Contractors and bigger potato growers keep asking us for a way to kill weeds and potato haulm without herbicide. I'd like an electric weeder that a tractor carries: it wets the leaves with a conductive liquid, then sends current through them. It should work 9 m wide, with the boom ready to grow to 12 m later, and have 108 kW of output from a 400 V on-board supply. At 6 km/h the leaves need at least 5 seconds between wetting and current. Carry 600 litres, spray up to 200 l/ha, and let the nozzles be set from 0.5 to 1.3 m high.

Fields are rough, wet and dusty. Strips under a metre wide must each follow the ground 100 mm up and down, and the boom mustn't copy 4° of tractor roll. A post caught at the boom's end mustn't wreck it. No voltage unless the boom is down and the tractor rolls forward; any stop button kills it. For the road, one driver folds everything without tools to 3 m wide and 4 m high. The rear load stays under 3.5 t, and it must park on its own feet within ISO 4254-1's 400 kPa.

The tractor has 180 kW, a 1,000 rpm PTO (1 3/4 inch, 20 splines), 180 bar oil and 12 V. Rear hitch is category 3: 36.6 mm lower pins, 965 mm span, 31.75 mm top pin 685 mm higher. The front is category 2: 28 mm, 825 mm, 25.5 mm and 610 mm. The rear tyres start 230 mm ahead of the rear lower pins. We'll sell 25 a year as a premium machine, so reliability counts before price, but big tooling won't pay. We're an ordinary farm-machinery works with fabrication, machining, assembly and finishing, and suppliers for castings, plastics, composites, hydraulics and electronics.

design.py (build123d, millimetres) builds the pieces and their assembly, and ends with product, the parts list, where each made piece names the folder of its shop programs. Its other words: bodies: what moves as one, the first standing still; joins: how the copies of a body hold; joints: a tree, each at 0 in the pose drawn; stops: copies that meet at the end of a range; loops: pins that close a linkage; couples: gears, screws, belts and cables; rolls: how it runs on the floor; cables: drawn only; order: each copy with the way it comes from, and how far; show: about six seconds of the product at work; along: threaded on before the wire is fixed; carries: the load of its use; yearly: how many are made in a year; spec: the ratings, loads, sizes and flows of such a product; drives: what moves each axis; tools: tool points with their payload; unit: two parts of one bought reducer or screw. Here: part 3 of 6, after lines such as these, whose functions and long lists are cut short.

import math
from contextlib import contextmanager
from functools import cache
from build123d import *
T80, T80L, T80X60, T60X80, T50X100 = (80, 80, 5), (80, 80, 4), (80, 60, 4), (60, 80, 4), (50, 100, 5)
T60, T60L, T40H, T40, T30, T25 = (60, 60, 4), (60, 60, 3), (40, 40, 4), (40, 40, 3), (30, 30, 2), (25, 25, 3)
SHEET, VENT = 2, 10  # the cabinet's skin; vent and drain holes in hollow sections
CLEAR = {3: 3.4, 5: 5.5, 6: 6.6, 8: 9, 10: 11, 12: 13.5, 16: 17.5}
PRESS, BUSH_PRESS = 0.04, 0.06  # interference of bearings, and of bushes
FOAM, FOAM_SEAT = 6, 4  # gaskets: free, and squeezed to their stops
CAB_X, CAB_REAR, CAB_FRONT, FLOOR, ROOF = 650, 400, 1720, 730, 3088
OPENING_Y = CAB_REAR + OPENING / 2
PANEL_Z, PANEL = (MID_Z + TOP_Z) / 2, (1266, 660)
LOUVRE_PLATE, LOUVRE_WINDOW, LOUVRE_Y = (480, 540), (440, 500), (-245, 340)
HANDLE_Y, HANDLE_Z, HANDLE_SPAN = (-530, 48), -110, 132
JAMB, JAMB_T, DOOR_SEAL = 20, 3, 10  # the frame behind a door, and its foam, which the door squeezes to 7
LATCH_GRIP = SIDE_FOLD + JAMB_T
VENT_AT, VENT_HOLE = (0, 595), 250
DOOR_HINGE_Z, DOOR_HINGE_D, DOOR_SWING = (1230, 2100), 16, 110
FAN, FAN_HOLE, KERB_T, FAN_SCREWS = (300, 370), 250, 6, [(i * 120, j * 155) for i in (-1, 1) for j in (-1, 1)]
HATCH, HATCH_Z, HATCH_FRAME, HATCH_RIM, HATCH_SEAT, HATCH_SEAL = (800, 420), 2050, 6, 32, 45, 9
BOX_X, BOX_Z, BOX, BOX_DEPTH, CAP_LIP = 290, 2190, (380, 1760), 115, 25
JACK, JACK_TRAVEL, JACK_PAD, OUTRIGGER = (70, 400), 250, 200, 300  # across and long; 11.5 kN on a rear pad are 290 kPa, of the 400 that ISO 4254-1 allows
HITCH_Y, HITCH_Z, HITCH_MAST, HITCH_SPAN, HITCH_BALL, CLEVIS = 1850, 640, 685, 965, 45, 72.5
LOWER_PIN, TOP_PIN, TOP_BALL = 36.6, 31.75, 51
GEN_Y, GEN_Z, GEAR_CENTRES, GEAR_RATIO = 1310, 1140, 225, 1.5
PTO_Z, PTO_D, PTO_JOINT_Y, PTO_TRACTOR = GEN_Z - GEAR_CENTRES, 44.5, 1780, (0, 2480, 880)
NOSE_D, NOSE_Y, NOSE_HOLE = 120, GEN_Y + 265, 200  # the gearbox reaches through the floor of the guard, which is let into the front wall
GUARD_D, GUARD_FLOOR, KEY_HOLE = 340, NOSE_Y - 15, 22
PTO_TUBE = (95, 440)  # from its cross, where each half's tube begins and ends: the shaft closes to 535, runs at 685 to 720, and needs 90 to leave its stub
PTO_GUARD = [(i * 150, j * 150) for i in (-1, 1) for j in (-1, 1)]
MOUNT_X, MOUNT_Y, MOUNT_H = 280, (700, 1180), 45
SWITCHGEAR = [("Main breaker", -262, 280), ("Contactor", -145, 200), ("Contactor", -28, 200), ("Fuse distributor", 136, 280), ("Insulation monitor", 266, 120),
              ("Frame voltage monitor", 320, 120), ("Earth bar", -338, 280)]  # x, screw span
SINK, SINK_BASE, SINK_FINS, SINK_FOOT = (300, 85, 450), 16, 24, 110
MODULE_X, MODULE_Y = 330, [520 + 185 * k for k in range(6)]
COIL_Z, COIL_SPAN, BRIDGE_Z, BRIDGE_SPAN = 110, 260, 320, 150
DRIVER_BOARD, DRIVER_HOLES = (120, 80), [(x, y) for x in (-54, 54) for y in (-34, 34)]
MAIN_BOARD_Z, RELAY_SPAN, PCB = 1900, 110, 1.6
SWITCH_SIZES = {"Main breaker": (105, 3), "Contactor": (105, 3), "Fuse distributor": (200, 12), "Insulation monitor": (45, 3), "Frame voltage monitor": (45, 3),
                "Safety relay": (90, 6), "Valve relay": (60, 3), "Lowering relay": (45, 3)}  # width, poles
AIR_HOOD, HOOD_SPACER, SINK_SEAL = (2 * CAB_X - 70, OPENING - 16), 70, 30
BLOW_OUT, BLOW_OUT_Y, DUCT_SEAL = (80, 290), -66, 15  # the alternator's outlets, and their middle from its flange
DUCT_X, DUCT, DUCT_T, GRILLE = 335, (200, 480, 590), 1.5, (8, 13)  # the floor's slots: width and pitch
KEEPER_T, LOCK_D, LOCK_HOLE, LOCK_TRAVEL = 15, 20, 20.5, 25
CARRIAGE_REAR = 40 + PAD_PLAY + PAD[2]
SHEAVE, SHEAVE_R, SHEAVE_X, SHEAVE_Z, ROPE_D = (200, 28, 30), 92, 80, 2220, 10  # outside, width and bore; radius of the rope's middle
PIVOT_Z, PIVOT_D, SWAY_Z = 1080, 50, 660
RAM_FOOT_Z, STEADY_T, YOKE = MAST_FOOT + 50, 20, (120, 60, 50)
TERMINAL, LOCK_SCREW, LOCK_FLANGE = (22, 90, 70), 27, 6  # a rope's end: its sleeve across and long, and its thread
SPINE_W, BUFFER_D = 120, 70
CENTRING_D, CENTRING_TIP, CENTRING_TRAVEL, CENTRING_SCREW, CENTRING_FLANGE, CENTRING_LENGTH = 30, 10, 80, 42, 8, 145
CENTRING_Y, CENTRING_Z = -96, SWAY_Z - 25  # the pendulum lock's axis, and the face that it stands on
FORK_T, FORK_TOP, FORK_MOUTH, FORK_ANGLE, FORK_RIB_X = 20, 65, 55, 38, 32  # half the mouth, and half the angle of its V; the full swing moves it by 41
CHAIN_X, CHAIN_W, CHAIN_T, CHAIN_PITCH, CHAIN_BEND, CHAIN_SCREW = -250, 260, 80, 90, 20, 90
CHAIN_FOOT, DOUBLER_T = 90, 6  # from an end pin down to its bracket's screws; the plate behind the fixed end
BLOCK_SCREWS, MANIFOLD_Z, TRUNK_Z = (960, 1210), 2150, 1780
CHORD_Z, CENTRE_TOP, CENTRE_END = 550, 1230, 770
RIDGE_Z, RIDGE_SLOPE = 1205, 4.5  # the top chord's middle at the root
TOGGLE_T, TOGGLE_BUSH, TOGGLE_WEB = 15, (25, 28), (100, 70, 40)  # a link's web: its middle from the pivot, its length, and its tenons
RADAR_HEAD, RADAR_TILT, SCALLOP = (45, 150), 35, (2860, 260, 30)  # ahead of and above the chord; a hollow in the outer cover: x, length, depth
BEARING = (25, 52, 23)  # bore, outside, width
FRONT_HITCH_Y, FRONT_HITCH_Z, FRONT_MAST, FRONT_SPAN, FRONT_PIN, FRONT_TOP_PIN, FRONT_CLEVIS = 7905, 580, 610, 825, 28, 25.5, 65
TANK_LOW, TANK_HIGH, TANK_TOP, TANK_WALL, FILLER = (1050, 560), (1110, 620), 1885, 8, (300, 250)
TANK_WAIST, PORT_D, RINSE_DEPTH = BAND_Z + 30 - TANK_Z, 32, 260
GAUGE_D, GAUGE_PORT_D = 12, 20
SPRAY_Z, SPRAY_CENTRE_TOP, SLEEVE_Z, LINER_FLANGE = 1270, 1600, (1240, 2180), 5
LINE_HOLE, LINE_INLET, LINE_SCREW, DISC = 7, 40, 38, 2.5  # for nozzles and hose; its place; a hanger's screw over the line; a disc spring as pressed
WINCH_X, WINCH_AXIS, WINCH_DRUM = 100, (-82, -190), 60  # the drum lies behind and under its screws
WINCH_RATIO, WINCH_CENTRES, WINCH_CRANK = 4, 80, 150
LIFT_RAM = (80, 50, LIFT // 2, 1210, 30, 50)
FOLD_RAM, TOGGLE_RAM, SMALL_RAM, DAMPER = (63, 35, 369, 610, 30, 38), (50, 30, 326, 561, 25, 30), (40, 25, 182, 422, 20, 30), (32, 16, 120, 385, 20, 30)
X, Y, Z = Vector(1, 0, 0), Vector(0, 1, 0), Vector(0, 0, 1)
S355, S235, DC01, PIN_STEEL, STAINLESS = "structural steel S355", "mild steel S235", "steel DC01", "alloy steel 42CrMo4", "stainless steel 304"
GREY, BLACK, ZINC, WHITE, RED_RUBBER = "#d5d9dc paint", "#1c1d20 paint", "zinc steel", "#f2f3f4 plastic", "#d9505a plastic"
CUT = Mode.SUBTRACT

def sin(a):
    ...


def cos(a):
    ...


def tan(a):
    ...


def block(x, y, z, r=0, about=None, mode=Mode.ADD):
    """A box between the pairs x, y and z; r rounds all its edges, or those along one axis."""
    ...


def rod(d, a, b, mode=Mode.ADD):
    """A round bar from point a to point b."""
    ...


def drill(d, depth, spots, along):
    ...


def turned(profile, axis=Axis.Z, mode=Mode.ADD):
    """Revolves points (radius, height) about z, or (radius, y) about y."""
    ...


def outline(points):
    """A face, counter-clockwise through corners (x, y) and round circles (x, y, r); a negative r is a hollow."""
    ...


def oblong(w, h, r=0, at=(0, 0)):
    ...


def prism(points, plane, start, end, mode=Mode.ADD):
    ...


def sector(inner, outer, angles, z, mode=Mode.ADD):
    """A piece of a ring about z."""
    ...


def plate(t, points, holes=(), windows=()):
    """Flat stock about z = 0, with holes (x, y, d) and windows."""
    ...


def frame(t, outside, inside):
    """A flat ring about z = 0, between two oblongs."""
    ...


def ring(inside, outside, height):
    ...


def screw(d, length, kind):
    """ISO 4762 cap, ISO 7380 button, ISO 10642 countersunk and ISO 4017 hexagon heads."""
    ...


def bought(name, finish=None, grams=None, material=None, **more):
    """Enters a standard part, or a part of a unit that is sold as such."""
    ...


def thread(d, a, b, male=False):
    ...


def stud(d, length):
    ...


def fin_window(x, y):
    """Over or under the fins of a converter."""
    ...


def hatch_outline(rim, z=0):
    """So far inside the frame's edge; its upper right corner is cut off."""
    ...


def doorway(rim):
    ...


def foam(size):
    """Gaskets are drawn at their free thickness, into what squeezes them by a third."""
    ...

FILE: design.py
@bought(foam(DOOR_SEAL), "black rubber", 110, "foam")
def make_door_seal():
    return frame(DOOR_SEAL, doorway(0.5), doorway(JAMB - 1))


@bought(foam(FOAM), "black rubber", 35, "foam")
def make_panel_gasket():  # inside the panel's screws
    return frame(FOAM, (PANEL[0], 586, 2), (PANEL[0] - 24, 562, 2))


@bought(foam(HATCH_SEAL), "black rubber", 30, "foam")
def make_hatch_gasket():
    return plate(HATCH_SEAL, hatch_outline(HATCH_RIM + 1), windows=[hatch_outline(HATCH_SEAT - 1)])


@bought(foam(FOAM), "black rubber", 40, "foam")
def make_cover_gasket():
    return frame(FOAM, (BOX[0] + 10, BOX[1] + 10, 5), (BOX[0] - 14, BOX[1] - 14, 2))


@bought(foam(FOAM), "black rubber", 70, "foam")
def make_wall_gasket():  # outside the wall's screws
    w, h = 2 * CAB_X - 208, ROOF - FLOOR - 22
    return frame(FOAM, (w, h, 2), (w - 32, h - 32, 2))


@bought(foam(FOAM), "black rubber", 10, "foam")
def make_fan_gasket():
    return frame(FOAM, (FAN[0] - 8, FAN[1] - 8, 4), (FAN[0] - 32, FAN[1] - 32, 4))


@bought(foam(SINK_SEAL), "black rubber", 250, "foam")
def make_sink_gasket():  # between a row of heat sinks and the air hood
    rear, front = MODULE_Y[0] - SINK[1] - 4 - OPENING_Y, MODULE_Y[-1] + 4 - OPENING_Y
    return plate(SINK_SEAL, oblong(SINK[0] + 16, front - rear, 5, (0, (rear + front) / 2)), windows=[fin_window(0, y) for y in MODULE_Y])


@bought(foam(DUCT_SEAL), "black rubber", 15, "foam")
def make_duct_gasket():
    return frame(DUCT_SEAL, (BLOW_OUT[0] + 30, BLOW_OUT[1] + 30, 5), (BLOW_OUT[0] - 4, BLOW_OUT[1] - 4, 2))


@bought("washable filter mat G2, 12 mm, with self-adhesive hook tape", "#3a3d42 plastic", 70, "foam")
def make_filter_mat():
    return plate(12, oblong(LOUVRE_PLATE[0] - 10, LOUVRE_PLATE[1] - 10, 5))


def flanged_bush(bore, outside, flange, length):
    with BuildPart() as bush:
        turned([(bore / 2, 4), (flange / 2, 4), (flange / 2, 0), ((outside + BUSH_PRESS) / 2, 0), ((outside + BUSH_PRESS) / 2, 4 - length), (bore / 2, 4 - length)])
        rims = bush.edges().filter_by(GeomType.CIRCLE).group_by(Axis.Z)
        chamfer(rims[0] + rims[-1], 0.6)
    return bush.part


@bought("flanged sintered bush 30 x 38 x 25, flange 46 x 4", "bronze", 85, "sintered bronze")
def make_hinge_bush():  # it ends inside its eye, which leaves 2 under the upper fork lug for the scatter of the welded wings
    return flanged_bush(30, 38, 46, 25)


@bought("flanged sintered bush 50 x 60 x 24, flange 70 x 4", "bronze", 180, "sintered bronze")
def make_pendulum_bush():
    return flanged_bush(PIVOT_D, 60, 70, 24)

@bought("wrapped bronze bush 25 x 28 x 15 with grease pockets, ISO 3547", "bronze", 16, "phosphor bronze")
def make_link_bush():
    with BuildPart() as bush:
        add(ring(TOGGLE_BUSH[0], TOGGLE_BUSH[1] + BUSH_PRESS, TOGGLE_T))
        chamfer(bush.edges().filter_by(GeomType.CIRCLE), 0.4)
    return bush.part


@bought("ribbed knock-in slide bush for 80 x 80 x 4 tube on 60 x 60 tube, grooved for the weld seam", "black plastic", 140, "POM")
def make_sleeve_liner():  # 5 of play across the machine takes up the masts' spacing
    inside, window = T80L[0] - 2 * T80L[2] + BUSH_PRESS, oblong(T60[0] + 1, T60[1] + 5, 4)
    with BuildPart() as liner:
        prism(oblong(*T80L[:2], 8), Plane.XY, 0, LINER_FLANGE)
        prism(oblong(inside, inside, 6), Plane.XY, -80, 0)
        chamfer(liner.faces().sort_by(Axis.Z)[0].edges(), 1)
        prism(window, Plane.XY, -80, LINER_FLANGE, CUT)
        block((inside / 2 - 2, inside / 2), (-6, 6), (-80, 0), mode=CUT)
    return liner.part


ROLLER_BEARING = "sealed spherical roller bearing BS2-2205-2RS, 25 x 52 x 23"


@bought(ROLLER_BEARING, "steel", 110, "bearing steel")
def make_bearing_inner_ring():
    with BuildPart() as race:
        turned([(BEARING[0] / 2, 0), (16, 0), (16, 3), (19, 3), (21, 11.5), (19, 20), (16, 20), (16, BEARING[2]), (BEARING[0] / 2, BEARING[2])])
    return race.part


@bought(ROLLER_BEARING, "steel", 100, "bearing steel")
def make_bearing_outer_ring():
    r = BEARING[1] / 2
    with BuildPart() as race:
        turned([(19.05, 0), (r - 1, 0), (r, 1), (r, BEARING[2] - 1), (r - 1, BEARING[2]), (19.05, BEARING[2]), (19.05, 20), (21.05, 11.5), (19.05, 3)])
    return race.part


def hitch_pin(d, grip, flag=0):
    """Its flag, along y, lies against the frame and keeps it from turning."""
    with BuildPart() as pin:
        turned([(0, 10), (d / 2 + 6, 10), (d / 2 + 6, 0), (d / 2, 0), (d / 2, -grip - 20), (d / 2 - 4, -grip - 28), (0, -grip - 28)])
        if flag:
            prism([(0, 0, d / 2 + 8), (35, flag), (-35, flag)], Plane.XY, 0, 10)
        rod(11, (-d, 0, -grip - 6), (d, 0, -grip - 6), CUT)
    return pin.part


@bought("lower link pin, category 3, 36.6 x 112.5, with flag", ZINC, 1800, "steel")
def make_lower_link_pin():
    return hitch_pin(LOWER_PIN, CLEVIS + 40, HITCH_Y - CAB_FRONT - 0.3)


@bought("top link pin, category 3, 31.75 x 93, with flag", ZINC, 1400, "steel")
def make_top_link_pin():
    return hitch_pin(TOP_PIN, 93, HITCH_Y - CAB_FRONT - SHEET - 0.3)


@bought("lower link pin, category 2, 28 x 95", ZINC, 670, "steel")
def make_front_link_pin():
    return hitch_pin(FRONT_PIN, FRONT_CLEVIS + 30)


@bought("top link pin, category 2, 25.5 x 83", ZINC, 500, "steel")
def make_front_top_pin():
    return hitch_pin(FRONT_TOP_PIN, 83)


@bought("linch pin DIN 11023, 11 mm, with spring clip", "yellow zinc steel", 55, "steel")
def make_linch_pin():
    with BuildPart() as pin:
        rod(10.9, (0, 0, -30), (0, 0, 28))
        block((-5, 5), (-9, 9), (18.4, 30), 2)
    return pin.part


PARKING_JACK = f"weld-on parking jack {JACK[0]} square, 20 kN, travel {JACK_TRAVEL}, with self-locking lead screw, hexagon drive and foot {JACK_PAD} x {JACK_PAD}"


@bought(PARKING_JACK, GREY, 4200, "steel")
def make_jack_tube():
    half, long = JACK[0] / 2, JACK[1]
    with BuildPart() as jack:
        block((-half, half), (-half, half), (0, long), 8, Axis.Z)
        block((4 - half, half - 4), (4 - half, half - 4), (10, long - 10), 4, Axis.Z, CUT)
        block((6.8 - half, half - 6.8), (6.8 - half, half - 6.8), (0, 10), 4, Axis.Z, CUT)
        with BuildSketch(Plane.XY.offset(long)):
            RegularPolygon(12, 6, major_radius=False)
        extrude(amount=25)
    return jack.part


@bought(PARKING_JACK, ZINC, 6300, "steel")
def make_jack_leg():  # wound up, for work
    half, head = JACK[0] / 2 - 7, 10 + JACK_TRAVEL
    with BuildPart() as leg:
        prism(oblong(JACK_PAD, JACK_PAD, 20), Plane.XY, -10, 0)
        block((-half, half), (-half, half), (0, head), 6, Axis.Z)
        block((-half - 2.8, half + 2.8), (-half - 2.8, half + 2.8), (head, head + 110), 6, Axis.Z)
        block((4 - half, half - 4), (4 - half, half - 4), (0, head + 110), 3, Axis.Z, CUT)
    return leg.part


@bought("bolt-on self-retracting ratchet strap 25 mm x 1.8 m, LC 2.5 kN, with coated hook", "black plastic", 450, "steel")
def make_strap_reel():  # wound in, for work in the field
    with BuildPart() as reel:
        prism([(0, 0, 15), (54, 0, 26)], Plane.XY, 0, 4)
        rod(56, (54, 0, 0), (54, 0, 42))
        block((54, 120), (-27, -19), (4, 38), 3)
        block((54, 96), (17, 23), (8, 34))
        prism([(106, 8, 17), (112, 8, 17)], Plane.XY, 17, 25)
        prism([(106, 8, 9), (112, 8, 9)], Plane.XY, 17, 25, CUT)
        block((96, 110), (-10, 4), (17, 25), mode=CUT)
        drill(CLEAR[10], 4, [(0, 0, 0)], Z)
    return reel.part


# ================================================================ rams
def ram_eye(spec, x, way):
    pin, wide = spec[4:]
    rod(2 * pin, (x, 0, -wide / 2), (x, 0, wide / 2))
    block(sorted((x, x + way * (pin + 16))), (-0.6 * pin, 0.6 * pin), (-min(wide, 30) / 2, min(wide, 30) / 2))
    drill(pin + 0.1, wide, [(x, 0, -wide / 2)], Z)


def ram_ports(spec):
    return spec[4] + 44, spec[4] + 59 + spec[2]


def ram_plug(spec):
    return Vector(ram_ports(spec)[0] + 60, 0, spec[0] / 2 + 22)


def ram_barrel(spec, ports=Z, transducer=False):
    """From its pin along x; the load-holding valves sit in the port bosses."""
    bore, rod_d, stroke, closed, pin, _ = spec
    neck = pin + 14
    with BuildPart() as barrel:
        rod(bore + 12, (neck, 0, 0), (closed - neck - 12, 0, 0))
        chamfer(barrel.edges().filter_by(GeomType.CIRCLE), 2)
        for x in ram_ports(spec) if ports else ():
            rod(26, X * x, X * x + ports * (bore / 2 + 18))
            drill(16.5, 10, [X * x + ports * (bore / 2 + 18)], -ports)
        if transducer:
            rod(18, X * ram_plug(spec).X, ram_plug(spec))
        drill(bore, stroke + 35, [(neck + 20, 0, 0)], X)
        drill(rod_d + 0.1, closed, [(neck + 20, 0, 0)], X)
        ram_eye(spec, 0, 1)
    return barrel.part


def ram_rod(spec):
    bore, rod_d, _, closed, pin, _ = spec
    with BuildPart() as part:
        rod(bore - 0.1, (pin + 34, 0, 0), (pin + 69, 0, 0))
        rod(rod_d, (pin + 34, 0, 0), (closed - pin - 14, 0, 0))
        ram_eye(spec, closed, -1)
    return part.part


def ram_name(spec, more=""):
    return f"hydraulic cylinder {spec[0]}/{spec[1]} x {spec[2]}, eye ends for {spec[4]} mm pins, adjustable, 180 bar, with load-holding valves{more}"


TRANSDUCER = " and built-in two-channel position transducer 12 V"
BREAKAWAY = ", 120 bar shock valve on the piston side"  # a snagged outer wing folds back at 1.6 kN m, with 36 kN in the inner link
LIFT_CYLINDER = f"single-acting hydraulic cylinder {LIFT_RAM[0]}/{LIFT_RAM[1]} x {LIFT_RAM[2]}, 180 bar, with hose-burst valve and solenoid lock valve 12 V 18 W (free to lift, energised to lower)"
LIFT_ROD_END = SHEAVE_Z - YOKE[2] / 2 - RAM_FOOT_Z
LOCK_VALVE = Vector(210, -54, 0)  # the plug on its coil


@bought(LIFT_CYLINDER, GREY, 21000, "steel")
def make_lift_barrel():  # its upper port breathes through a filter
    with BuildPart() as barrel:
        add(ram_barrel(LIFT_RAM, -Y))
        block((90, 150), (LOCK_VALVE.Y - 14, -42), (-14, 14))
        rod(24, (150, LOCK_VALVE.Y, 0), LOCK_VALVE)
    return barrel.part


@bought(LIFT_CYLINDER, "chrome", 28000, "steel, hard chromed", threads=[thread(20, (LIFT_ROD_END, 0, 0), (LIFT_ROD_END - 36, 0, 0))])
def make_lift_rod():
    bore, rod_d, *_, pin, _ = LIFT_RAM
    with BuildPart() as part:
        rod(bore - 0.1, (pin + 34, 0, 0), (pin + 69, 0, 0))
        rod(rod_d, (pin + 34, 0, 0), (LIFT_ROD_END, 0, 0))
        drill(20, 36, [(LIFT_ROD_END, 0, 0)], -X)
    return part.part


@bought(f"rope sheave {SHEAVE[0]} for {ROPE_D} mm wire rope, with bronze bush {SHEAVE[2]} and grease nipple, 50 kN", ZINC, 3900, "steel")
def make_sheave():
    r, w, bore, floor = SHEAVE[0] / 2, SHEAVE[1] / 2, SHEAVE[2] / 2, SHEAVE_R - ROPE_D / 2
    half = [(bore, w), (30, w), (34, 6), (floor - 12, 6), (floor - 6, w - 2), (r, w - 2), (r, w - 5), (SHEAVE_R - 2, 5.5), (floor, 2)]
    with BuildPart() as sheave:
        turned(half + [(x, -z) for x, z in half[::-1]])
        drill(26, 2 * w, [(55 * cos(a), 55 * sin(a), w) for a in range(0, 360, 60)], -Z)
    return sheave.part


@bought(f"swaged stud terminal M16 on {ROPE_D} mm wire rope, breaking load 63 kN", "stainless steel", 320, "steel", threads=stud(16, TERMINAL[2]))
def make_rope_terminal():
    d, sleeve, screwed = TERMINAL
    with BuildPart() as end:
        turned([(0, -screwed), (8, -screwed), (8, 0), (d / 2, 0), (d / 2, sleeve - 12), (ROPE_D / 2 + 2, sleeve), (ROPE_D / 2, sleeve), (ROPE_D / 2, 20), (0, 20)])
    return end.part


@bought(ram_name(FOLD_RAM, TRANSDUCER), BLACK, 7400, "steel")
def make_fold_barrel():
    return ram_barrel(FOLD_RAM, transducer=True)


@bought(ram_name(FOLD_RAM, TRANSDUCER), "chrome", 5000, "steel, hard chromed")
def make_fold_rod():
    return ram_rod(FOLD_RAM)


@bought(ram_name(TOGGLE_RAM, BREAKAWAY + TRANSDUCER), BLACK, 5000, "steel")
def make_toggle_barrel():
    return ram_barrel(TOGGLE_RAM, transducer=True)


@bought(ram_name(TOGGLE_RAM, BREAKAWAY + TRANSDUCER), "chrome", 3400, "steel, hard chromed")
def make_toggle_rod():
    return ram_rod(TOGGLE_RAM)


@bought(ram_name(SMALL_RAM), "#4a4e54 paint", 3000, "steel")
def make_small_barrel():
    return ram_barrel(SMALL_RAM)


@bought(ram_name(SMALL_RAM), "chrome", 1700, "steel, hard chromed")
def make_small_rod():
    return ram_rod(SMALL_RAM)


@bought("oil damper 32/16 x 120, eye ends for 20 mm pins", BLACK, 1900, "steel")
def make_damper_tube():
    return ram_barrel(DAMPER, None)


@bought("oil damper 32/16 x 120, eye ends for 20 mm pins", "chrome", 800, "steel")
def make_damper_rod():
    return ram_rod(DAMPER)


LOCKING_CYLINDER = f"hydraulic locking cylinder 25/{LOCK_D} x {LOCK_TRAVEL}, 180 bar, shot by its spring, with position switch 12 V"
LOCK_LENGTH = 85


@bought(LOCKING_CYLINDER, BLACK, 650, "steel")
def make_lock_housing():
    with BuildPart() as housing:
        prism([(0, -LOCK_SCREW, 10), (0, 0, 20), (0, LOCK_SCREW, 10), (0, 0, 20)], Plane.XY, 0, LOCK_FLANGE)
        rod(36, (0, 0, 0), (0, 0, LOCK_LENGTH))
        drill(LOCK_D + 0.1, 30, [(0, 0, 0)], Z)
        drill(25, LOCK_TRAVEL + 10, [(0, 0, 25)], Z)
        drill(CLEAR[8], LOCK_FLANGE, [(0, j * LOCK_SCREW, 0) for j in (-1, 1)], Z)
    return housing.part


@bought(LOCKING_CYLINDER, "chrome", 210, "steel, hard chromed")
def make_lock_bolt():  # drawn back, for work in the field
    r, piston = LOCK_D / 2, 25 + LOCK_TRAVEL
    with BuildPart() as bolt:
        turned([(0, -20), (r - 3, -20), (r, -15), (r, piston), (12.45, piston), (12.45, piston + 10), (0, piston + 10)])
    return bolt.part


CENTRING_CYLINDER = f"double-acting hydraulic locking cylinder 40/{CENTRING_D} x {CENTRING_TRAVEL}, 180 bar, guided bolt with hardened cone, pilot check valve and position switch 12 V"


@bought(CENTRING_CYLINDER, BLACK, 1500, "steel")
def make_centring_housing():
    with BuildPart() as housing:
        prism([(-CENTRING_SCREW, 0, 13), (0, 0, 26), (CENTRING_SCREW, 0, 13), (0, 0, 26)], Plane.XY, 0, CENTRING_FLANGE)
        rod(50, (0, 0, 0), (0, 0, CENTRING_LENGTH))
        drill(CENTRING_D + 0.1, 45, [(0, 0, 0)], Z)
        drill(40, CENTRING_TRAVEL + 15, [(0, 0, 42)], Z)
        drill(CLEAR[10], CENTRING_FLANGE, [(i * CENTRING_SCREW, 0, 0) for i in (-1, 1)], Z)
    return housing.part


@bought(CENTRING_CYLINDER, "chrome", 880, "steel, hard chromed")
def make_centring_bolt():  # drawn back, for work in the field
    r, piston, tip = CENTRING_D / 2, 42 + CENTRING_TRAVEL, CHORD_Z + FORK_TOP + 3 - CENTRING_Z
    cone = (r - CENTRING_TIP / 2) / tan(FORK_ANGLE)
    with BuildPart() as bolt:
        turned([(0, tip), (CENTRING_TIP / 2, tip), (r, tip + cone), (r, piston), (19.95, piston), (19.95, piston + 15), (0, piston + 15)])
    return bolt.part


@bought("hollow rubber buffer 70 x 40 x 100", "black rubber", 290, "rubber")
def make_buffer():
    return ring(40, BUFFER_D, 2 * CARRIAGE_REAR - 1)


@bought("self-adhesive rubber saddle pad for 30 mm square tube, 60 long", "#9aa0a6 plastic", 60, "rubber")
def make_ridge_pad():
    half = T30[0] / 2
    with BuildPart() as pad:
        block((-30, 30), (-half - 6, half + 6), (-half, half + 16), 5, Axis.X)
        block((-30, 30), (-half, half), (-half, half), mode=CUT)
    return pad.part


# ================================================================ generator set, drawn from the flange between gearbox and alternator
GENERATOR = "PTO generator: gearbox 1:1.5 with brushless four-pole alternator, 400 V 145 kVA at 1500 rpm, self-ventilated, IP23, with duct spouts"
FOOT_Z = FLOOR + SHEET + MOUNT_H - GEN_Z


@bought(GENERATOR, "#2c4f7c paint", 130000, "cast iron")
def make_alternator_housing():  # without the mesh over its openings
    """Air comes in through the end shield, and the shaft's fan blows it out through a spout each side."""
    reach, (w, h) = DUCT_X - DUCT_SEAL * 2 / 3, BLOW_OUT
    with BuildPart() as housing:
        for y in MOUNT_Y:
            prism([(-MOUNT_X - 35, FOOT_Z), (MOUNT_X + 35, FOOT_Z), (MOUNT_X + 35, FOOT_Z + 16), (215, FOOT_Z + 16), (170, -120), (-170, -120), (-215, FOOT_Z + 16),
                   (-MOUNT_X - 35, FOOT_Z + 16)], Plane.XZ, GEN_Y - y - 35, GEN_Y - y + 35)
        turned([(0, 0), (245, 0), (245, -20), (235, -20), (235, -760), (200, -810), (0, -810)], Axis.Y)
        block((-150, 150), (-740, -440), (200, 350), 12)
        for wall, mode in ((4, Mode.ADD), (0, CUT)):
            prism(oblong(w + 2 * wall, h + 2 * wall, 0, (BLOW_OUT_Y, 0)), Plane.YZ, -reach, reach, mode)
        turned([(0, 0), (220, 0), (220, -745), (35.05, -745), (35.05, -795), (0, -795)], Axis.Y, CUT)
        drill(90, 65, [(135 * cos(a), -810, 135 * sin(a)) for a in range(0, 360, 45)], Y)
        drill(CLEAR[12], 16, [(i * MOUNT_X, y - GEN_Y, FOOT_Z) for i in (-1, 1) for y in MOUNT_Y], Z)
        drill(50, 60, [(0, -590, 350)], -Z)
    return housing.part


@bought(GENERATOR, "copper", 250000, "laminated steel and copper")
def make_alternator_stator():
    with BuildPart() as stator:
        turned([(152, -230), (162, -230), (162, -150), (205, -150), (205, -230), (220, -230), (220, -610), (205, -610), (205, -690), (162, -690), (162, -610), (152, -610)], Axis.Y)
    return stator.part


@bought(GENERATOR, "steel", 175000, "laminated steel and copper")
def make_alternator_rotor():
    pinion = GEAR_CENTRES / (1 + GEAR_RATIO)
    with BuildPart() as rotor:
        turned([(0, -230), (150, -230), (150, -610), (0, -610)], Axis.Y)
        for a in range(45, 360, 90):
            add(Solid.make_box(90, 400, 70, Plane((85, -620, -35))).rotate(Axis.Y, a), mode=CUT)
        turned([(0, 215), (35, 215), (35, 165), (pinion - 0.5, 165), (pinion - 0.5, 65), (35, 65), (35, -60), (200, -60), (200, -75), (35, -110), (35, -794), (0, -794)], Axis.Y)
    return rotor.part


@bought(GENERATOR, "#2c4f7c paint", 68000, "cast iron")
def make_gearbox_housing():
    with BuildPart() as housing:
        rod(490, (0, 0, 0), (0, 20, 0))
        prism([(0, 0, 125), (0, -GEAR_CENTRES, 165)], Plane.XZ, -230, 0)
        rod(NOSE_D, (0, 230, -GEAR_CENTRES), (0, NOSE_Y - GEN_Y, -GEAR_CENTRES))
        prism([(0, 0, 108), (0, -GEAR_CENTRES, 148)], Plane.XZ, -166, -64, CUT)
        drill(70.1, 216, [(0, 0, 0)], Y)
        drill(60.1, NOSE_Y - GEN_Y - 20, [(0, 20, -GEAR_CENTRES)], Y)
    return housing.part


def splines(start, end, mode, play=0):
    """The 20 grooves of a PTO stub along y, or the ribs that run in them."""
    groove = Solid.make_box(3, end - start, 3.4 - play, Plane((PTO_D / 2 - 2.2 + play, start, play / 2 - 1.7)))
    add([groove.rotate(Axis.Y, a) for a in range(9, 360, 18)], mode=mode)


def stub_groove(y):
    """The locking groove, in which a yoke's clamp bolt lies."""
    r, floor = PTO_D / 2 + 1, CLAMP_AT[0] - 6.5
    turned([(r, y - 8), (floor, y - 4), (floor, y + 4), (r, y + 8)], Axis.Y, CUT)


@bought(GENERATOR, "steel", 31000, "case-hardened steel")
def make_gearbox_input():  # stub 1 3/4 inch, 20 splines, ISO 500 type 3
    wheel, root = GEAR_CENTRES * GEAR_RATIO / (1 + GEAR_RATIO), NOSE_Y - GEN_Y
    with BuildPart() as shaft:
        turned([(0, 21), (30, 21), (30, 65), (wheel - 0.5, 65), (wheel - 0.5, 165), (30, 165), (30, root), (PTO_D / 2, root), (PTO_D / 2, root + 95), (0, root + 95)], Axis.Y)
        splines(root + 50, root + 95, CUT)
        stub_groove(CLAMP_Y - GEN_Y)
    return shaft.part


@bought("rubber mount 100 x 45, two studs M12", "black rubber", 900, "rubber", threads=[thread(12, (0, 0, 0), (0, 0, -25), True), thread(12, (0, 0, MOUNT_H), (0, 0, MOUNT_H + 34), True)])
def make_rubber_mount():
    with BuildPart() as mount:
        turned([(0, -25), (6, -25), (6, 0), (50, 0), (45, MOUNT_H / 2), (50, MOUNT_H), (6, MOUNT_H), (6, MOUNT_H + 34), (0, MOUNT_H + 34)])
    return mount.part


PTO_SHAFT = "guarded telescopic PTO shaft, 1 3/4 inch 20 splines, 1500 N m, with slip clutch and freewheel"
CLUTCH_END, YOKE_END, CLAMP_AT = PTO_JOINT_Y - NOSE_Y - 5, 175, (26, 20, 18)  # the clamp bolt: x, back from the hub's end, and the face for its head
CLAMP_Y = PTO_JOINT_Y - CLUTCH_END + CLAMP_AT[1]


def pto_fork():
    """Ears for a cross on x, and their root toward +y."""
    for x in (-60, 42):
        prism([(0, 0, 22), (75, -17), (75, 17)], Plane.YZ, x, x + 18)
    block((-60, 60), (62, 80), (-18, 18))
    drill(27.1, 120, [(-60, 0, 0)], X)


def pto_hub(end):
    """Splined and slit; a bolt draws it tight on the stub."""
    x, back, face = CLAMP_AT
    rod(70, (0, 78, 0), (0, end, 0))
    block((20, x + 14), (end - 2 * back, end), (-32, face))
    drill(PTO_D + 0.04, 92, [(0, end, 0)], -Y)
    splines(end - 92, end - 47, Mode.ADD, 0.1)
    block((0, 60), (end - 45, end), (-1.5, 1.5), mode=CUT)
    drill(12, 60, [(x, end - back, 0)], -Z)
    drill(CLEAR[12], face, [(x, end - back, 0)], Z)
    drill(20, 30, [(x, end - back, face)], Z)


def hub_thread(end):
    return [thread(12, (CLAMP_AT[0], end - CLAMP_AT[1], -1.5), (CLAMP_AT[0], end - CLAMP_AT[1], -32))]


@bought(PTO_SHAFT, "#30343a paint", 16000, "steel", threads=hub_thread(CLUTCH_END))
def make_pto_clutch():
    with BuildPart() as clutch:
        pto_fork()
        rod(190, (0, 82, 0), (0, 150, 0))
        pto_hub(CLUTCH_END)
    return clutch.part


@bought(PTO_SHAFT, "#30343a paint", 3200, "steel", threads=hub_thread(YOKE_END))
def make_pto_yoke():
    with BuildPart() as yoke:
        pto_fork()
        pto_hub(YOKE_END)
    return yoke.part


@bought(PTO_SHAFT, "steel", 1000, "case-hardened steel")
def make_pto_cross():
    with BuildPart() as cross:
        for way in (X, Z):
            rod(27, way * -59, way * 59)
        block((-20, 20), (-16, 16), (-20, 20), 5)
    return cross.part


@bought(f"PTO guard pot {GUARD_D} x 265 with wall flange, four brass nuts M6", "#e0b020 plastic", 1700, "HDPE", threads=[thread(6, (x, y, 0), (x, y, 12)) for x, y in PTO_GUARD])
def make_pto_guard():  # laps over the shaft's own guard; the key for the clamp bolt goes up through its underside
    wall = CAB_FRONT + SHEET
    floor, mouth = GUARD_FLOOR - wall, PTO_JOINT_Y + 45 - wall
    with BuildPart() as guard:
        prism(oblong(GUARD_D + 26, GUARD_D + 26, 30), Plane.XY, 0, 12)
        rod(GUARD_D, Z * (floor - SHEET), Z * mouth)
        rod(GUARD_D - 8, Z * floor, Z * mouth, CUT)
        drill(NOSE_HOLE, SHEET, [Z * floor], -Z)
        drill(KEY_HOLE, GUARD_D / 2, [(CLAMP_AT[0], 0, CLAMP_Y - wall)], Y)
        drill(6, 12, [(x, y, 0) for x, y in PTO_GUARD], Z)
    return guard.part


def pto_half(guard, outside, inside):
    """A fork, one square tube of the telescope, and its guard with bellows, which is drawn in one with it"""
    bellows, (root, end) = [(100 - 6 * k - 8 * (k % 2), 25 + 10 * k) for k in range(7)], PTO_TUBE
    with BuildPart() as half:
        pto_fork()
        turned([(0, root - 7), (guard / 2 - 3, root - 7), *[(r - 3, y) for r, y in bellows[::-1]], *bellows, (guard / 2, root - 2), (guard / 2, end), (guard / 2 - 3, end),
                (guard / 2 - 3, root), (0, root)], Axis.Y)
        block((-outside / 2, outside / 2), (78, end), (-outside / 2, outside / 2), 6, Axis.Y)
        block((-inside / 2, inside / 2), (root, end), (-inside / 2, inside / 2), 6, Axis.Y, CUT)
    return half.part


@bought(PTO_SHAFT, "#e0b020 plastic", 6000, "steel")
def make_pto_outer_half():
    return pto_half(96, 54, 44.2)


@bought(PTO_SHAFT, "black plastic", 5500, "steel")
def make_pto_inner_half():
    return pto_half(88, 44, 32)


# ================================================================ electrics and fittings; each stands on z = 0
def tabbed_box(w, h, depth, span, size=6, tab=4):
    """A case w x h, with a tab for a screw at each end."""
    block((-w / 2, w / 2), (-h / 2, h / 2), (0, depth), 6, Axis.Z)
    prism([(0, -span / 2, 1.6 * size), (0, span / 2, 1.6 * size)], Plane.XY, 0, tab)
    drill(CLEAR[size], tab, [(0, j * span / 2, 0) for j in (-1, 1)], Z)


def switch_unit(w, poles, span, depth, knob):
    h = span - 30
    with BuildPart() as unit:
        tabbed_box(w, h, depth - 25, span)
        block((8 - w / 2, w / 2 - 8), (-h / 4, h / 4), (0, depth), 4, Axis.Z)
        block((-knob, knob), (-12, 12), (0, depth + 12), 3, Axis.Z)
        for j in (-1, 1):
            drill(min(18, w / poles - 4), 14, [((k + 0.5 - poles / 2) * (w - 10) / poles, j * h / 2, 35) for k in range(poles)], -j * Y)
    return unit.part


@bought("moulded-case circuit breaker, 3 poles, 400 V 250 A, set to 210 A", "#3a3d42 plastic", 5200, "plastic")
def make_main_breaker():
    return switch_unit(*SWITCH_SIZES["Main breaker"], 280, 110, 14)


@bought("contactor, 3 poles, 400 V 225 A, with NC mirror contact, coil 12 V 6 W with suppressor", "#6b7078 plastic", 4600, "plastic")
def make_contactor():
    return switch_unit(*SWITCH_SIZES["Contactor"], 200, 160, 25)


@bought("fuse distributor, 400 V, 12 ways of 3 x 20 A and 5 of 3 x 2 A", "#c9cbc8 plastic", 6500, "plastic")
def make_fuse_distributor():
    return switch_unit(*SWITCH_SIZES["Fuse distributor"], 280, 100, 80)


@bought("insulation monitor for 400 V IT systems, supply 12 V 3 W", "#c9cbc8 plastic", 350, "plastic")
def make_insulation_monitor():
    return switch_unit(*SWITCH_SIZES["Insulation monitor"], 120, 100, 20)


@bought("fault-voltage relay between frame and soil probe, trips at 25 V in 30 ms, withstands 6 kV, supply 12 V 3 W", "#c9cbc8 plastic", 350, "plastic")
def make_frame_voltage_monitor():
    return switch_unit(*SWITCH_SIZES["Frame voltage monitor"], 120, 100, 20)


@bought("post insulator 10 kV with M10 stud, terminal and eye", "#8a3324 plastic", 260, "polyester", threads=stud(10, 19))
def make_probe_insulator():
    with BuildPart() as post:
        turned([(0, -19), (5, -19), (5, 0), (22, 0), (22, 10), *[(r, z + dz) for z in (14, 34) for r, dz in ((16, 0), (28, 6), (16, 12))], (20, 52), (20, 60), (8, 60), (8, 78), (0, 78)])
        rod(8, (0, -10, 70), (0, 10, 70), CUT)
    return post.part


EARTH_WAYS = [22 * (k - 5) for k in range(11)]


@bought("copper earth bar, 11 screw terminals to 50 mm2", "copper", 900, "copper")
def make_earth_bar():
    with BuildPart() as bar:
        tabbed_box(24, 250, 22, SWITCHGEAR[-1][2])
        drill(12, 12, [(0, y, 22) for y in EARTH_WAYS], -Z)
    return bar.part


LUG = Vector(34, 0, 8)  # where the lead leaves a stud's lug


@bought("weld-on earthing stud M8 with washer, lock nut and cable lug", ZINC, 35, "steel")
def make_earth_stud():
    with BuildPart() as part:
        turned([(0, 0), (8, 0), (8, 6), (6.5, 6), (6.5, 16), (4, 16), (4, 19), (0, 19)])
        rod(10, Z * LUG.Z, LUG)
    return part.part


@bought("ring cable lug M8, 6 mm2, with 10 kV sleeve", "#e06a1c plastic", 6, "tinned copper")
def make_cable_lug():
    with BuildPart() as lug:
        prism([(0, 0, 8), (16, -5), (16, 5)], Plane.XY, 0, 1)
        rod(12, (12, 0, 6), (LUG.X, 0, 6))
        drill(8.4, 1, [(0, 0, 0)], Z)
    return lug.part


@bought("configurable two-channel safety relay, 28 inputs and 6 outputs, with speed, direction and position monitors, 12 V 5 W", "#f4d214 plastic", 450, "plastic")
def make_safety_relay():
    return switch_unit(*SWITCH_SIZES["Safety relay"], RELAY_SPAN, 95, 10)


@bought("force-guided power relay, two contacts in series, 12 V 30 A, coil 3 W", "#6b7078 plastic", 350, "plastic")
def make_valve_relay():
    return switch_unit(*SWITCH_SIZES["Valve relay"], RELAY_SPAN, 95, 10)


@bought("force-guided relay, two contacts in series and one NC for feedback, 12 V 6 A, coil 1 W", "#6b7078 plastic", 180, "plastic")
def make_lowering_relay():
    return switch_unit(*SWITCH_SIZES["Lowering relay"], RELAY_SPAN, 95, 10)


@bought("cab control box with emergency stop button (2 NC), enable switch (2 NO) and warning lamp, 12 V, on an M8 stud", "#f4d214 plastic", 450, "PC", threads=stud(8, 12))
def make_cab_stop_box():
    with BuildPart() as box:
        block((-38, 38), (-80, 80), (0, 60), 8, Axis.Z)
        rod(8, (0, 0, -12), (0, 0, 5))
        for y, d, top in ((-45, 22, 80), (10, 28, 78), (52, 22, 72)):
            rod(d, (0, y, 60), (0, y, top))
        rod(40, (0, -45, 80), (0, -45, 94))
    return box.part


@bought("potted ferrite transformer with diode stack and bleed resistors, 9 kW, 2 to 5 kV", "#5a3524 plastic", 9500, "resin")
def make_transformer():
    with BuildPart() as coil:
        tabbed_box(170, COIL_SPAN - 30, 75, COIL_SPAN, tab=6)
        for y in (-70, 70):
            rod(24, (85, y, 45), (100, y, 45))
    return coil.part


@bought("power module: three-phase rectifier and IGBT bridge with gate isolation and film capacitor, 1200 V 50 A", "#e9e9e4 plastic", 850, "PBT-GF30",
        threads=[thread(3, (y, x, 40), (y, x, 33)) for x, y in DRIVER_HOLES])
def make_power_bridge():
    with BuildPart() as bridge:
        tabbed_box(84, BRIDGE_SPAN - 26, 32, BRIDGE_SPAN, tab=6)
        for x, y in DRIVER_HOLES:
            rod(7, (y, x, 32), (y, x, 40))
        drill(3, 7, [(y, x, 40) for x, y in DRIVER_HOLES], -Z)
    return bridge.part


@bought("roof fan 400 V 160 W, 900 m3/h, with rain hood", GREY, 7500, "steel", threads=[thread(6, (x, y, 0), (x, y, 14)) for x, y in FAN_SCREWS])
def make_roof_fan():
    with BuildPart() as fan:
        prism(oblong(*FAN, 8), Plane.XY, 0, 150)
        add(frame(2 * FOAM_SEAT, (FAN[0] - 6, FAN[1] - 6, 5), (FAN[0] - 34, FAN[1] - 34, 3)), mode=CUT)
        for x, y in ((-135, -170), (135, -170), (-135, 170), (135, 170)):
            rod(20, (x, y, 150), (x, y, 175))
        block((-172, 172), (-212, 212), (175, 200), 8)
        drill(FAN_HOLE - 6, 150, [(0, 0, 0)], Z)
        rod(80, (0, 0, 60), (0, 0, 180))
        add([Solid.make_box(112, 60, 3, Plane((0, -30, 90))).rotate(Axis.X, 30).translate((0, 45, 0)).rotate(Axis.Z, a) for a in range(0, 360, 72)])
        drill(6, 14, [(x, y, 0) for x, y in FAN_SCREWS], Z)
    return fan.part


@bought("snap-in filter vent 280 x 280, IP54", "#aab0b6 plastic", 600, "ABS")
def make_filter_vent():
    half = VENT_HOLE / 2
    with BuildPart() as vent:
        block((-140, 140), (-140, 140), (0, 10), 8, Axis.Z)
        block((0.3 - half, half - 0.3), (0.3 - half, half - 0.3), (-22, 0), 3, Axis.Z)
        block((-half - 0.6, half + 0.6), (-40, 40), (-6, -SHEET))
        with GridLocations(110, 17, 2, 13):
            Box(96, 10, 60, mode=CUT)
    return vent.part


@bought("bow handle 132, tapped M6", "black plastic", 70, "PA6-GF30", threads=[thread(6, (0, j * HANDLE_SPAN / 2, 0), (0, j * HANDLE_SPAN / 2, 14)) for j in (-1, 1)])
def make_bow_handle():
    a = HANDLE_SPAN / 2
    with BuildPart() as handle:
        prism([(a + 11, 0), (a - 12, 25, 22), (12 - a, 25, 22), (-a - 11, 0), (11 - a, 0), (22 - a, 23, -9), (a - 22, 23, -9), (a - 11, 0)], Plane.YZ, -11, 11)
        drill(6, 14, [(0, j * a, 0) for j in (-1, 1)], Z)
    return handle.part


def panel_stem(depth):
    """The threaded body of a fitting in a 22.3 hole."""
    rod(22, (0, 0, -depth), (0, 0, 0))


PANEL_THREAD = [{"male": True, "d": 22, "pitch": 1.5, "from": [0, 0, 0], "to": [0, 0, -14]}]


@bought("panel nut M22x1.5", "grey plastic", 4, "PA6", threads=[{"male": False, "d": 22, "pitch": 1.5, "from": [0, 0, 0], "to": [0, 0, 6]}])
def make_panel_nut():
    return ring(22, 30, 6)


@bought("emergency stop button 22 mm, 60 mm head in a guard, twist release, 2 NC", "#e0401c plastic", 140, "PA6", threads=PANEL_THREAD)
def make_stop_button():
    with BuildPart() as button:
        block((-45, 45), (-45, 45), (0, 26), 6, Axis.Z)
        block((-40, 40), (-40, 40), (8, 26), 4, Axis.Z, CUT)
        turned([(0, 8), (15, 8), (15, 26), (30, 28), (30, 38), (20, 45), (0, 47)])
        panel_stem(45)
    return button.part


@bought("key switch 22 mm, 2 NO", "#5a6068 plastic", 70, "PA6", threads=PANEL_THREAD)
def make_key_switch():
    with BuildPart() as switch:
        turned([(0, 0), (15, 0), (15, 10), (11, 14), (0, 14)])
        panel_stem(45)
        block((-1, 1), (-5, 5), (8, 14), mode=CUT)
    return switch.part


LATCH = "quarter-turn cabinet latch 22 mm with lever handle and door switch"


@bought(LATCH, "black plastic", 90, "zinc", threads=PANEL_THREAD)
def make_latch_body():
    with BuildPart() as body:
        block((-17, 17), (-150, 22), (0, 6), 14, Axis.Z)
        panel_stem(LATCH_GRIP)
        drill(10.1, 40, [(0, 0, 6)], -Z)
        sector(5, 9, (-15, 105), (-4, 6), CUT)
    return body.part


@bought(LATCH, "black plastic", 120, "zinc", threads=[thread(6, (0, 0, -LATCH_GRIP - 0.2), (0, 0, -LATCH_GRIP + 12))])
def make_latch_lever():
    with BuildPart() as lever:
        block((-13, 13), (-140, 16), (6.2, 24), 5)
        rod(10, (0, 0, -LATCH_GRIP - 0.2), (0, 0, 8))
        sector(4, 8.8, (-15, 15), (-3.8, 8))
        drill(6, 12.2, [(0, 0, -LATCH_GRIP - 0.2)], Z)
    return lever.part


@bought("latch cam 70 with lead-in ramp, adjustable, with captive screw M6", ZINC, 45, "steel", threads=stud(6, 10))
def make_latch_cam():
    with BuildPart() as cam:
        prism([(-6, 0), (6, 0), (18, 4), (18, 6), (-18, 6), (-18, 4)], Plane.YZ, -14, 70)
        rod(6, (0, 0, -10), (0, 0, 0))
    return cam.part


DOOR_HINGE, HINGE_DOG = "weld-on hinge 16 x 100 with 110 degree stop", (360 - DOOR_SWING) / 2


@bought(DOOR_HINGE, GREY, 90, "steel")
def make_hinge_post():
    with BuildPart() as half:
        turned([(0, -50), (4, -50), (DOOR_HINGE_D / 2, -42), (DOOR_HINGE_D / 2, 0), (4, 0), (4, 30), (0, 30)])
        sector(3, DOOR_HINGE_D / 2 - 0.2, (0, HINGE_DOG), (-1, 5))
        block((-10, -4), (-22, -3), (-42, -2))
    return half.part


@bought(DOOR_HINGE, GREY, 70, "steel")
def make_hinge_cap():
    with BuildPart() as half:
        turned([(4.05, 5.1), (DOOR_HINGE_D / 2, 5.1), (DOOR_HINGE_D / 2, 42), (4, 50), (0, 50), (0, 31), (4.05, 31)])
        sector(4.2, DOOR_HINGE_D / 2 - 0.2, (-HINGE_DOG, 0), (0, 6))
        block((-10, -4.5), (3, 26), (7, 42))
    return half.part


CHAIN = "energy chain 260 x 80, pitch 90, least radius 175, with end brackets"


def chain_link(outer):
    """From its first pin along y; it bends toward +z. Outer links have the holes, inner links the pins."""
    r, side, middle = CHAIN_T / 2, CHAIN_W / 2, CHAIN_PITCH / 2
    with BuildPart() as link:
        for s in (-1, 1):
            face = side if outer else side - 7.2
            prism([(0, 0, r), (CHAIN_PITCH, 0, r)], Plane.YZ, *sorted((s * face, s * (face - 7))))
            block(sorted((s * side, s * (side - 14.2))), (middle - 3, middle + 3), (-r, r))
            block((14.4 - side, side - 14.4), (middle - 20, middle + 20), sorted((s * r, s * (r - 7))))
            block((10 - side, side - 10), (middle - 3, middle + 3), sorted((s * r, s * (r - 7))))
            for y in (0, CHAIN_PITCH):
                rod(24.2 if outer else 24, (s * (side - 8), y, 0), (s * side, y, 0), CUT if outer else Mode.ADD)
        for x in (-58, 0, 58):
            block((x - 2, x + 2), (middle - 15, middle + 15), (5 - r, r - 5))
    return link.part


@bought(CHAIN, "#23252b plastic", 420, "PA6-GF30")
def make_inner_chain_link():
    return chain_link(False)


@bought(CHAIN, "#23252b plastic", 420, "PA6-GF30")
def make_outer_chain_link():
    return chain_link(True)


def chain_bracket(way):
    """The end pin is at the origin; the foot lies toward way * y, on the side that faces the frame."""
    r, side = CHAIN_T / 2, CHAIN_W / 2
    with BuildPart() as bracket:
        for s in (-1, 1):
            face = side if way < 0 else side - 7.2
            prism([(0, 0, r), (way * (r + 2), -way * r), (way * (r + 2), way * r)], Plane.YZ, *sorted((s * face, s * (face - 7))))
            rod(24.2 if way < 0 else 24, (s * (side - 8), 0, 0), (s * side, 0, 0), CUT if way < 0 else Mode.ADD)
            block(sorted((s * side, s * (side - 14.2))), sorted((way * (r + 1.5), way * (CHAIN_FOOT + 20))), (-r, r))
        block((-side, side), sorted((way * (CHAIN_FOOT - 20), way * (CHAIN_FOOT + 20))), sorted((way * r, way * (r - 8))))
        drill(CLEAR[10], 8, [(i * CHAIN_SCREW, way * CHAIN_FOOT, way * r) for i in (-1, 1)], -way * Z)
    return bracket.part


@bought(CHAIN, "#23252b plastic", 420, "PA6-GF30")
def make_chain_fixed_end():
    return chain_bracket(-1)


@bought(CHAIN, "#23252b plastic", 420, "PA6-GF30")
def make_chain_moving_end():
    return chain_bracket(1)


@bought("high-voltage junction box 10 kV, 16 ways, IP66", "#e8e8ea plastic", 5500, "polyester")
def make_junction_box():
    with BuildPart() as box:
        tabbed_box(280, 205, 150, BLOCK_SCREWS[1] - BLOCK_SCREWS[0], 8, 8)
        block((-143, 143), (-105, 105), (150, 175), 8, Axis.Z)
    return box.part

@bought("hydraulic valve block, 4 proportional and 2 lock sections, dump valve and accumulator, 180 bar, coils 12 V 30 W, and terminated CAN node for lamps and sensors", "#33363b paint", 14000, "steel")
def make_valve_block():
    with BuildPart() as valves:
        tabbed_box(220, 200, 80, BLOCK_SCREWS[1] - BLOCK_SCREWS[0], 8, 8)
        for x in (-78, -26, 26, 78):
            rod(40, (x, -85, 105), (x, 85, 105))
            block((x - 22, x + 22), (-35, 35), (80, 130))
    return valves.part


@bought("high-voltage socket 10 kV, two poles, on an M10 stud", "#e8e8ea plastic", 650, "polyester", threads=stud(10, 19))
def make_applicator_socket():
    with BuildPart() as socket:
        block((-34, 34), (-26, 26), (0, 95), 6)
        block((-24, 24), (-22, 22), (80, 160), 8)
        rod(10, (0, 0, -19), (0, 0, 5))
    return socket.part


@bought("twin pipe clamp DIN 3015 for 12 mm, on an M6 stud", "#1f9e8c plastic", 40, "PP", threads=stud(6, 13))
def make_pipe_clamp():
    with BuildPart() as clamp:
        block((-15, 15), (-26, 26), (0, 30), 3)
        rod(6, (0, 0, -13), (0, 0, 5))
        drill(12.5, 30, [(-15, y, 16) for y in (-13, 13)], X)
    return clamp.part


BEACON = "LED beacon 12 V 10 W on a swivel stem"


@bought(BEACON, "black plastic", 350, "PA6", threads=[thread(6, (0, 0, 0), (-13 * sin(RIDGE_SLOPE), 0, -13 * cos(RIDGE_SLOPE)), True)])
def make_beacon_stem():
    with BuildPart() as stem:
        turned([(0, 10), (13, 10), (13, 55), (24, 95), (52, 100), (52, 112), (0, 112)])
        add(Solid.make_cylinder(20, 16).rotate(Axis.Y, RIDGE_SLOPE))
        add(Solid.make_cylinder(3, 15, Plane((0, 0, -13))).rotate(Axis.Y, RIDGE_SLOPE))
    return stem.part


@bought(BEACON, "#f0601c plastic", 150, "PC")
def make_beacon_lens():
    with BuildPart() as lens:
        turned([(0, 112), (52, 112), (52, 145), (46, 155), (0, 158)])
    return lens.part


@bought("LED tail lamp 12 V 5 W, on an M8 stud", "#2a1416 plastic", 400, "PC", threads=stud(8, 17))
def make_tail_lamp():
    with BuildPart() as lamp:
        block((-28, 28), (-120, 120), (0, 55), 10)
        rod(8, (0, 0, -17), (0, 0, 5))
    return lamp.part


RADAR_BEAM = Vector(0, cos(RADAR_TILT), -sin(RADAR_TILT))  # at the ground ahead of the boom, clear of the hoods
RADAR_GLAND = Vector(62, *RADAR_HEAD) - RADAR_BEAM * 16


@bought("radar sensor for ground speed and direction, two quadrature outputs, 12 V 3 W, on an M10 stem", "#8e949b plastic", 700, "PA6", threads=stud(10, 19))
def make_speed_radar():
    head = Vector(0, *RADAR_HEAD)
    with BuildPart() as radar:
        rod(10, (0, 0, -19), (0, 0, 5))
        rod(24, (0, 0, 0), (0, 0, head.Z - 5))
        rod(90, head - RADAR_BEAM * 32, head)
        rod(116, head, head + RADAR_BEAM * 22)
        rod(12, head - RADAR_BEAM * 16, RADAR_GLAND + X * 6)
    return radar.part


@bought("two-channel inductive safety switch 12 V, 25 mm range, M8 stud", "#d9772a plastic", 60, "PBT", threads=stud(8, 17))
def make_fold_switch():
    with BuildPart() as switch:
        turned([(0, -17), (4, -17), (4, 0), (15, 0), (15, 26), (0, 26)])
    return switch.part


@bought("two-channel draw-wire encoder 3 m, terminated CAN and 4-20 mA, 12 V", "#4a4e54 plastic", 800, "aluminium")
def make_lift_encoder():
    with BuildPart() as encoder:
        tabbed_box(70, 70, 60, RELAY_SPAN)
        rod(50, (0, 0, 60), (0, 0, 95))
    return encoder.part


SADDLE_SCREW, SADDLE_DEPTH = 19, 10  # each side of the line; how far saddle and strap reach round it


def saddle(z):
    block((-11, 11), (-SADDLE_SCREW - 6, SADDLE_SCREW + 6), z, 4, Axis.Z)
    block((-11, 11), (-T25[0] / 2 - 0.05, T25[0] / 2 + 0.05), (-T25[1], 0), mode=CUT)


@bought("nozzle body with saddle for 25 mm square tube, 20 bar, with O-ring, drip stop and bayonet cap with flat fan 110-03", "#b3402a plastic", 50, "POM",
        threads=[thread(5, (0, j * SADDLE_SCREW, -SADDLE_DEPTH), (0, j * SADDLE_SCREW, 5)) for j in (-1, 1)])
def make_nozzle():  # 0.5 to 1.1 l/min at 0.5 to 2.5 bar, or 100 to 220 l/ha at 6 km/h; finer caps give the lower rates
    r = LINE_HOLE / 2 - 0.05
    with BuildPart() as nozzle:
        saddle((-SADDLE_DEPTH, 5))
        turned([(0, -5), (r, -5), (r, 0), (11, 0), (11, 28), (15, 28), (15, 42), (5, 50), (0, 50)])
        drill(3, 55, [(0, 0, 50)], -Z)
        drill(5, SADDLE_DEPTH + 5, [(0, j * SADDLE_SCREW, 5) for j in (-1, 1)], -Z)
    return nozzle.part


@bought("nozzle clamp for 25 mm square tube, with two captive stainless screws M5", "black plastic", 18, "POM",
        threads=[thread(5, (0, j * SADDLE_SCREW, SADDLE_DEPTH - T25[1]), (0, j * SADDLE_SCREW, 0), True) for j in (-1, 1)])
def make_nozzle_strap():
    back = -T25[1] - 5
    with BuildPart() as strap:
        saddle((back, SADDLE_DEPTH - T25[1]))
        for j in (-1, 1):
            add(screw(5, -back, "cap").moved(Location((0, j * SADDLE_SCREW, back), (180, 0, 0))))
    return strap.part


TAIL = 40  # how far a hose fitting stands out


@bought("weld-on hose tail 8 mm, stainless, with hose clip", "stainless steel", 20, STAINLESS)
def make_hose_tail():
    with BuildPart() as tail:
        turned([(3, 0), (6.5, 0), (6.5, 8), (5, 8), (5, 18), (7, 18), (7, 28), (5, 28), (5, TAIL), (3, TAIL)])
    return tail.part


def tank_seal(hole, bore, tail):
    r = hole / 2
    with BuildPart() as port:
        turned([(bore / 2, TAIL), (tail / 2, TAIL), (tail / 2, 6), (r + 9, 6), (r + 9, 0), (r + 0.8, 0), (r + 0.8, -TANK_WALL), (r + 2, -TANK_WALL), (r - 3, -TANK_WALL - 6),
                (bore / 2, -TANK_WALL - 6)])
    return port.part


@bought("push-in EPDM tank seal for a 32 mm hole, with hose tail 19 mm and hose clip", "black rubber", 60, "rubber", flexible=True)
def make_tank_port():
    return tank_seal(PORT_D, 16, 24)


@bought("push-in EPDM tank seal for a 20 mm hole, with hose tail 10 mm and hose clip", "black rubber", 20, "rubber", flexible=True)
def make_gauge_port():
    return tank_seal(GAUGE_PORT_D, 6, 11)


COCK, COCK_AXIS, COCK_TAIL = "three-way plug cock 19 mm with hose tails and hose clips, PP and EPDM, on an M8 stud", 35, 70


@bought(COCK, "black plastic", 260, "PP", threads=stud(8, 17))
def make_drain_cock():  # from the tank below, to the pump on one side, and open on the other
    middle = Z * COCK_AXIS
    with BuildPart() as body:
        block((-30, 30), (-30, 30), (0, 70), 8, Axis.Z)
        rod(8, (0, 0, -17), (0, 0, 5))
        for way in (X, -X, -Y):
            rod(24, middle, middle + way * COCK_TAIL)
        for way in (X, -X, -Y):
            drill(19, COCK_TAIL, [middle], way)
        drill(36.1, 60, [(0, 0, 70)], -Z)
        sector(17, 26, (-105, 15), (62, 70), CUT)
    return body.part


@bought(COCK, "#c8202c plastic", 90, "PP")
def make_drain_lever():
    with BuildPart() as plug:
        rod(36, (0, 0, 10.1), (0, 0, 72))
        block((-20, 110), (-11, 11), (70.2, 84), 4)
        sector(16, 25.8, (-15, 15), (62.2, 72))
        for way in (X, -Y):
            drill(19, 30, [Z * COCK_AXIS - way * 9], way)
    return plug.part


@bought("diaphragm pump 70 l/min 10 bar with hydraulic motor and suction filter", "#30343a paint", 16000, "aluminium")
def make_spray_pump():
    with BuildPart() as pump:
        block((-80, 80), (-190, 20), (0, 8), 8, Axis.Z)
        rod(150, (0, -60, 80), (0, -190, 80))
        rod(110, (-120, -125, 80), (120, -125, 80))
        rod(80, (0, -190, 80), (0, -280, 80))
        drill(CLEAR[8], 8, [(i * 60, 0, 0) for i in (-1, 1)], Z)
    return pump.part


@bought("spray regulator with flow meter, relief valve and three section valves, 12 V 20 W", "black plastic", 3500, "PP")
def make_spray_regulator():
    with BuildPart() as regulator:
        tabbed_box(70, 90, 50, 120, 8, 8)
        rod(44, (0, -120, 70), (0, 120, 70))
        for y in (-90, -30, 30, 90):
            rod(46, (0, y, 72), (85, y, 72))
        drill(15, 100, [(0, j * 60, 8) for j in (-1, 1)], Z)
    return regulator.part


def lid_rim():
    r = FILLER[1] / 2
    return [(r + 20, 0), (r - 0.3, 0), (r - 0.3, -TANK_WALL), (r + 0.6, -TANK_WALL), (r - 2, -20), (r - 5, -20), (r - 5, 8)]


@bought("vented snap-in tank lid 250", "black plastic", 550, "PP")
def make_tank_lid():
    r = FILLER[1] / 2
    with BuildPart() as lid:
        turned([(0, 30), (r - 10, 26), (r + 20, 14), *lid_rim(), (0, 20)])
    return lid.part


@bought("snap-in tank lid 250 with 12 l clean-water pot, two caps", "#9cc4e0 plastic", 2100, "HDPE")
def make_rinse_lid():
    r = FILLER[1] / 2 - 5
    with BuildPart() as lid:
        block((-190, 190), (-200, 200), (8, 30), 60, Axis.Z)
        turned([(0, 8), (r + 25, 8), *lid_rim()[:-1], (r, -RINSE_DEPTH), (0, -RINSE_DEPTH)])
        rod(2 * r - 8, (0, 0, 4 - RINSE_DEPTH), (0, 0, 20), CUT)
        for y in (-70, 70):
            rod(80, (0, y, 30), (0, y, 42))
        drill(3, 25, [(0, y, 42) for y in (-70, 70)], -Z)
    return lid.part


WINCH = f"hand winch 250 kg with {WINCH_RATIO}:1 spur reducer and automatic load brake"
PINION_AXIS, PINION_R = (WINCH_AXIS[0] - WINCH_CENTRES, WINCH_AXIS[1]), WINCH_CENTRES / (1 + WINCH_RATIO)


@bought(WINCH, ZINC, 2200, "steel")
def make_winch_frame():
    with BuildPart() as frame:
        block((-55, 55), (-8, 0), (-230, 25))
        for x in (-55, 49):
            prism([(-4, -230), (-4, -110), (*PINION_AXIS, 24)], Plane.YZ, x, x + 6)
        drill(20.1, 120, [(-60, *axis) for axis in (WINCH_AXIS, PINION_AXIS)], X)
        drill(CLEAR[8], 8, [(i * 35, 0, 0) for i in (-1, 1)], -Y)
    return frame.part


@bought(WINCH, ZINC, 1500, "steel")
def make_winch_drum():
    r, wheel = WINCH_DRUM / 2, WINCH_CENTRES - PINION_R - 0.5
    with BuildPart() as drum:
        turned([(0, -58), (10, -58), (10, -48.5), (60, -48.5), (60, -44), (r, -44), (r, 38), (wheel, 38), (wheel, 48.5), (10, 48.5), (10, 58), (0, 58)])
    return drum.part


@bought(WINCH, ZINC, 900, "steel")
def make_winch_crank():  # 80 N on its handle lift the boom
    with BuildPart() as crank:
        turned([(0, -58), (10, -58), (10, 38), (PINION_R - 0.5, 38), (PINION_R - 0.5, 48.5), (10, 48.5), (10, 58), (30, 58), (30, 72), (0, 72)])
        prism([(0, 0, 16), (WINCH_CRANK, 0, 14)], Plane.XY, 72, 80)
        rod(24, (WINCH_CRANK, 0, 80), (WINCH_CRANK, 0, 180))
    return crank.part


# ================================================================ the tractor that carries and drives both implements: bought whole, its inside is not drawn
# Its steering and the lift of its front hitch are drawn rigid, and its top link parallel to the lower ones
TRACTOR, RED = "farm tractor: 180 kW diesel motor, 1000 rpm PTO, front hitch, and category 3 rear hitch with hydraulic lift cylinders", "#b3141f paint"
CAB_ROWS = [(1450, 700, 3300, 4600, 120), (2150, 800, 3170, 4640, 200), (2900, 720, 3300, 4430, 160)]  # z, half width, rear, front, corner
MIRROR, GUARD_R, SIDE_LAMP = (760, 4400, 2800), 800, (1345, 4560, 2040)
WING_ARCH = [(4030, 1400), (3380, 1330, 650), (2900, 1640, 500), (2290, 1660), (2290, 1400)]


def stack(rows, inset=0, mode=Mode.ADD, ruled=False):
    """A body through level sections."""
    loft([Plane.XY.offset(z) * outline(oblong(2 * (x - inset), b - a - 2 * inset, r - inset, (0, (a + b) / 2))) for z, x, a, b, r in rows], ruled=ruled, mode=mode)


def wheel_rooms():
    for x in (600, -1200):
        prism(WING_ARCH, Plane.YZ, x, x + 600, CUT)


def lower_link_x():
    return HITCH_SPAN / 2 + 1 + HITCH_BALL / 2
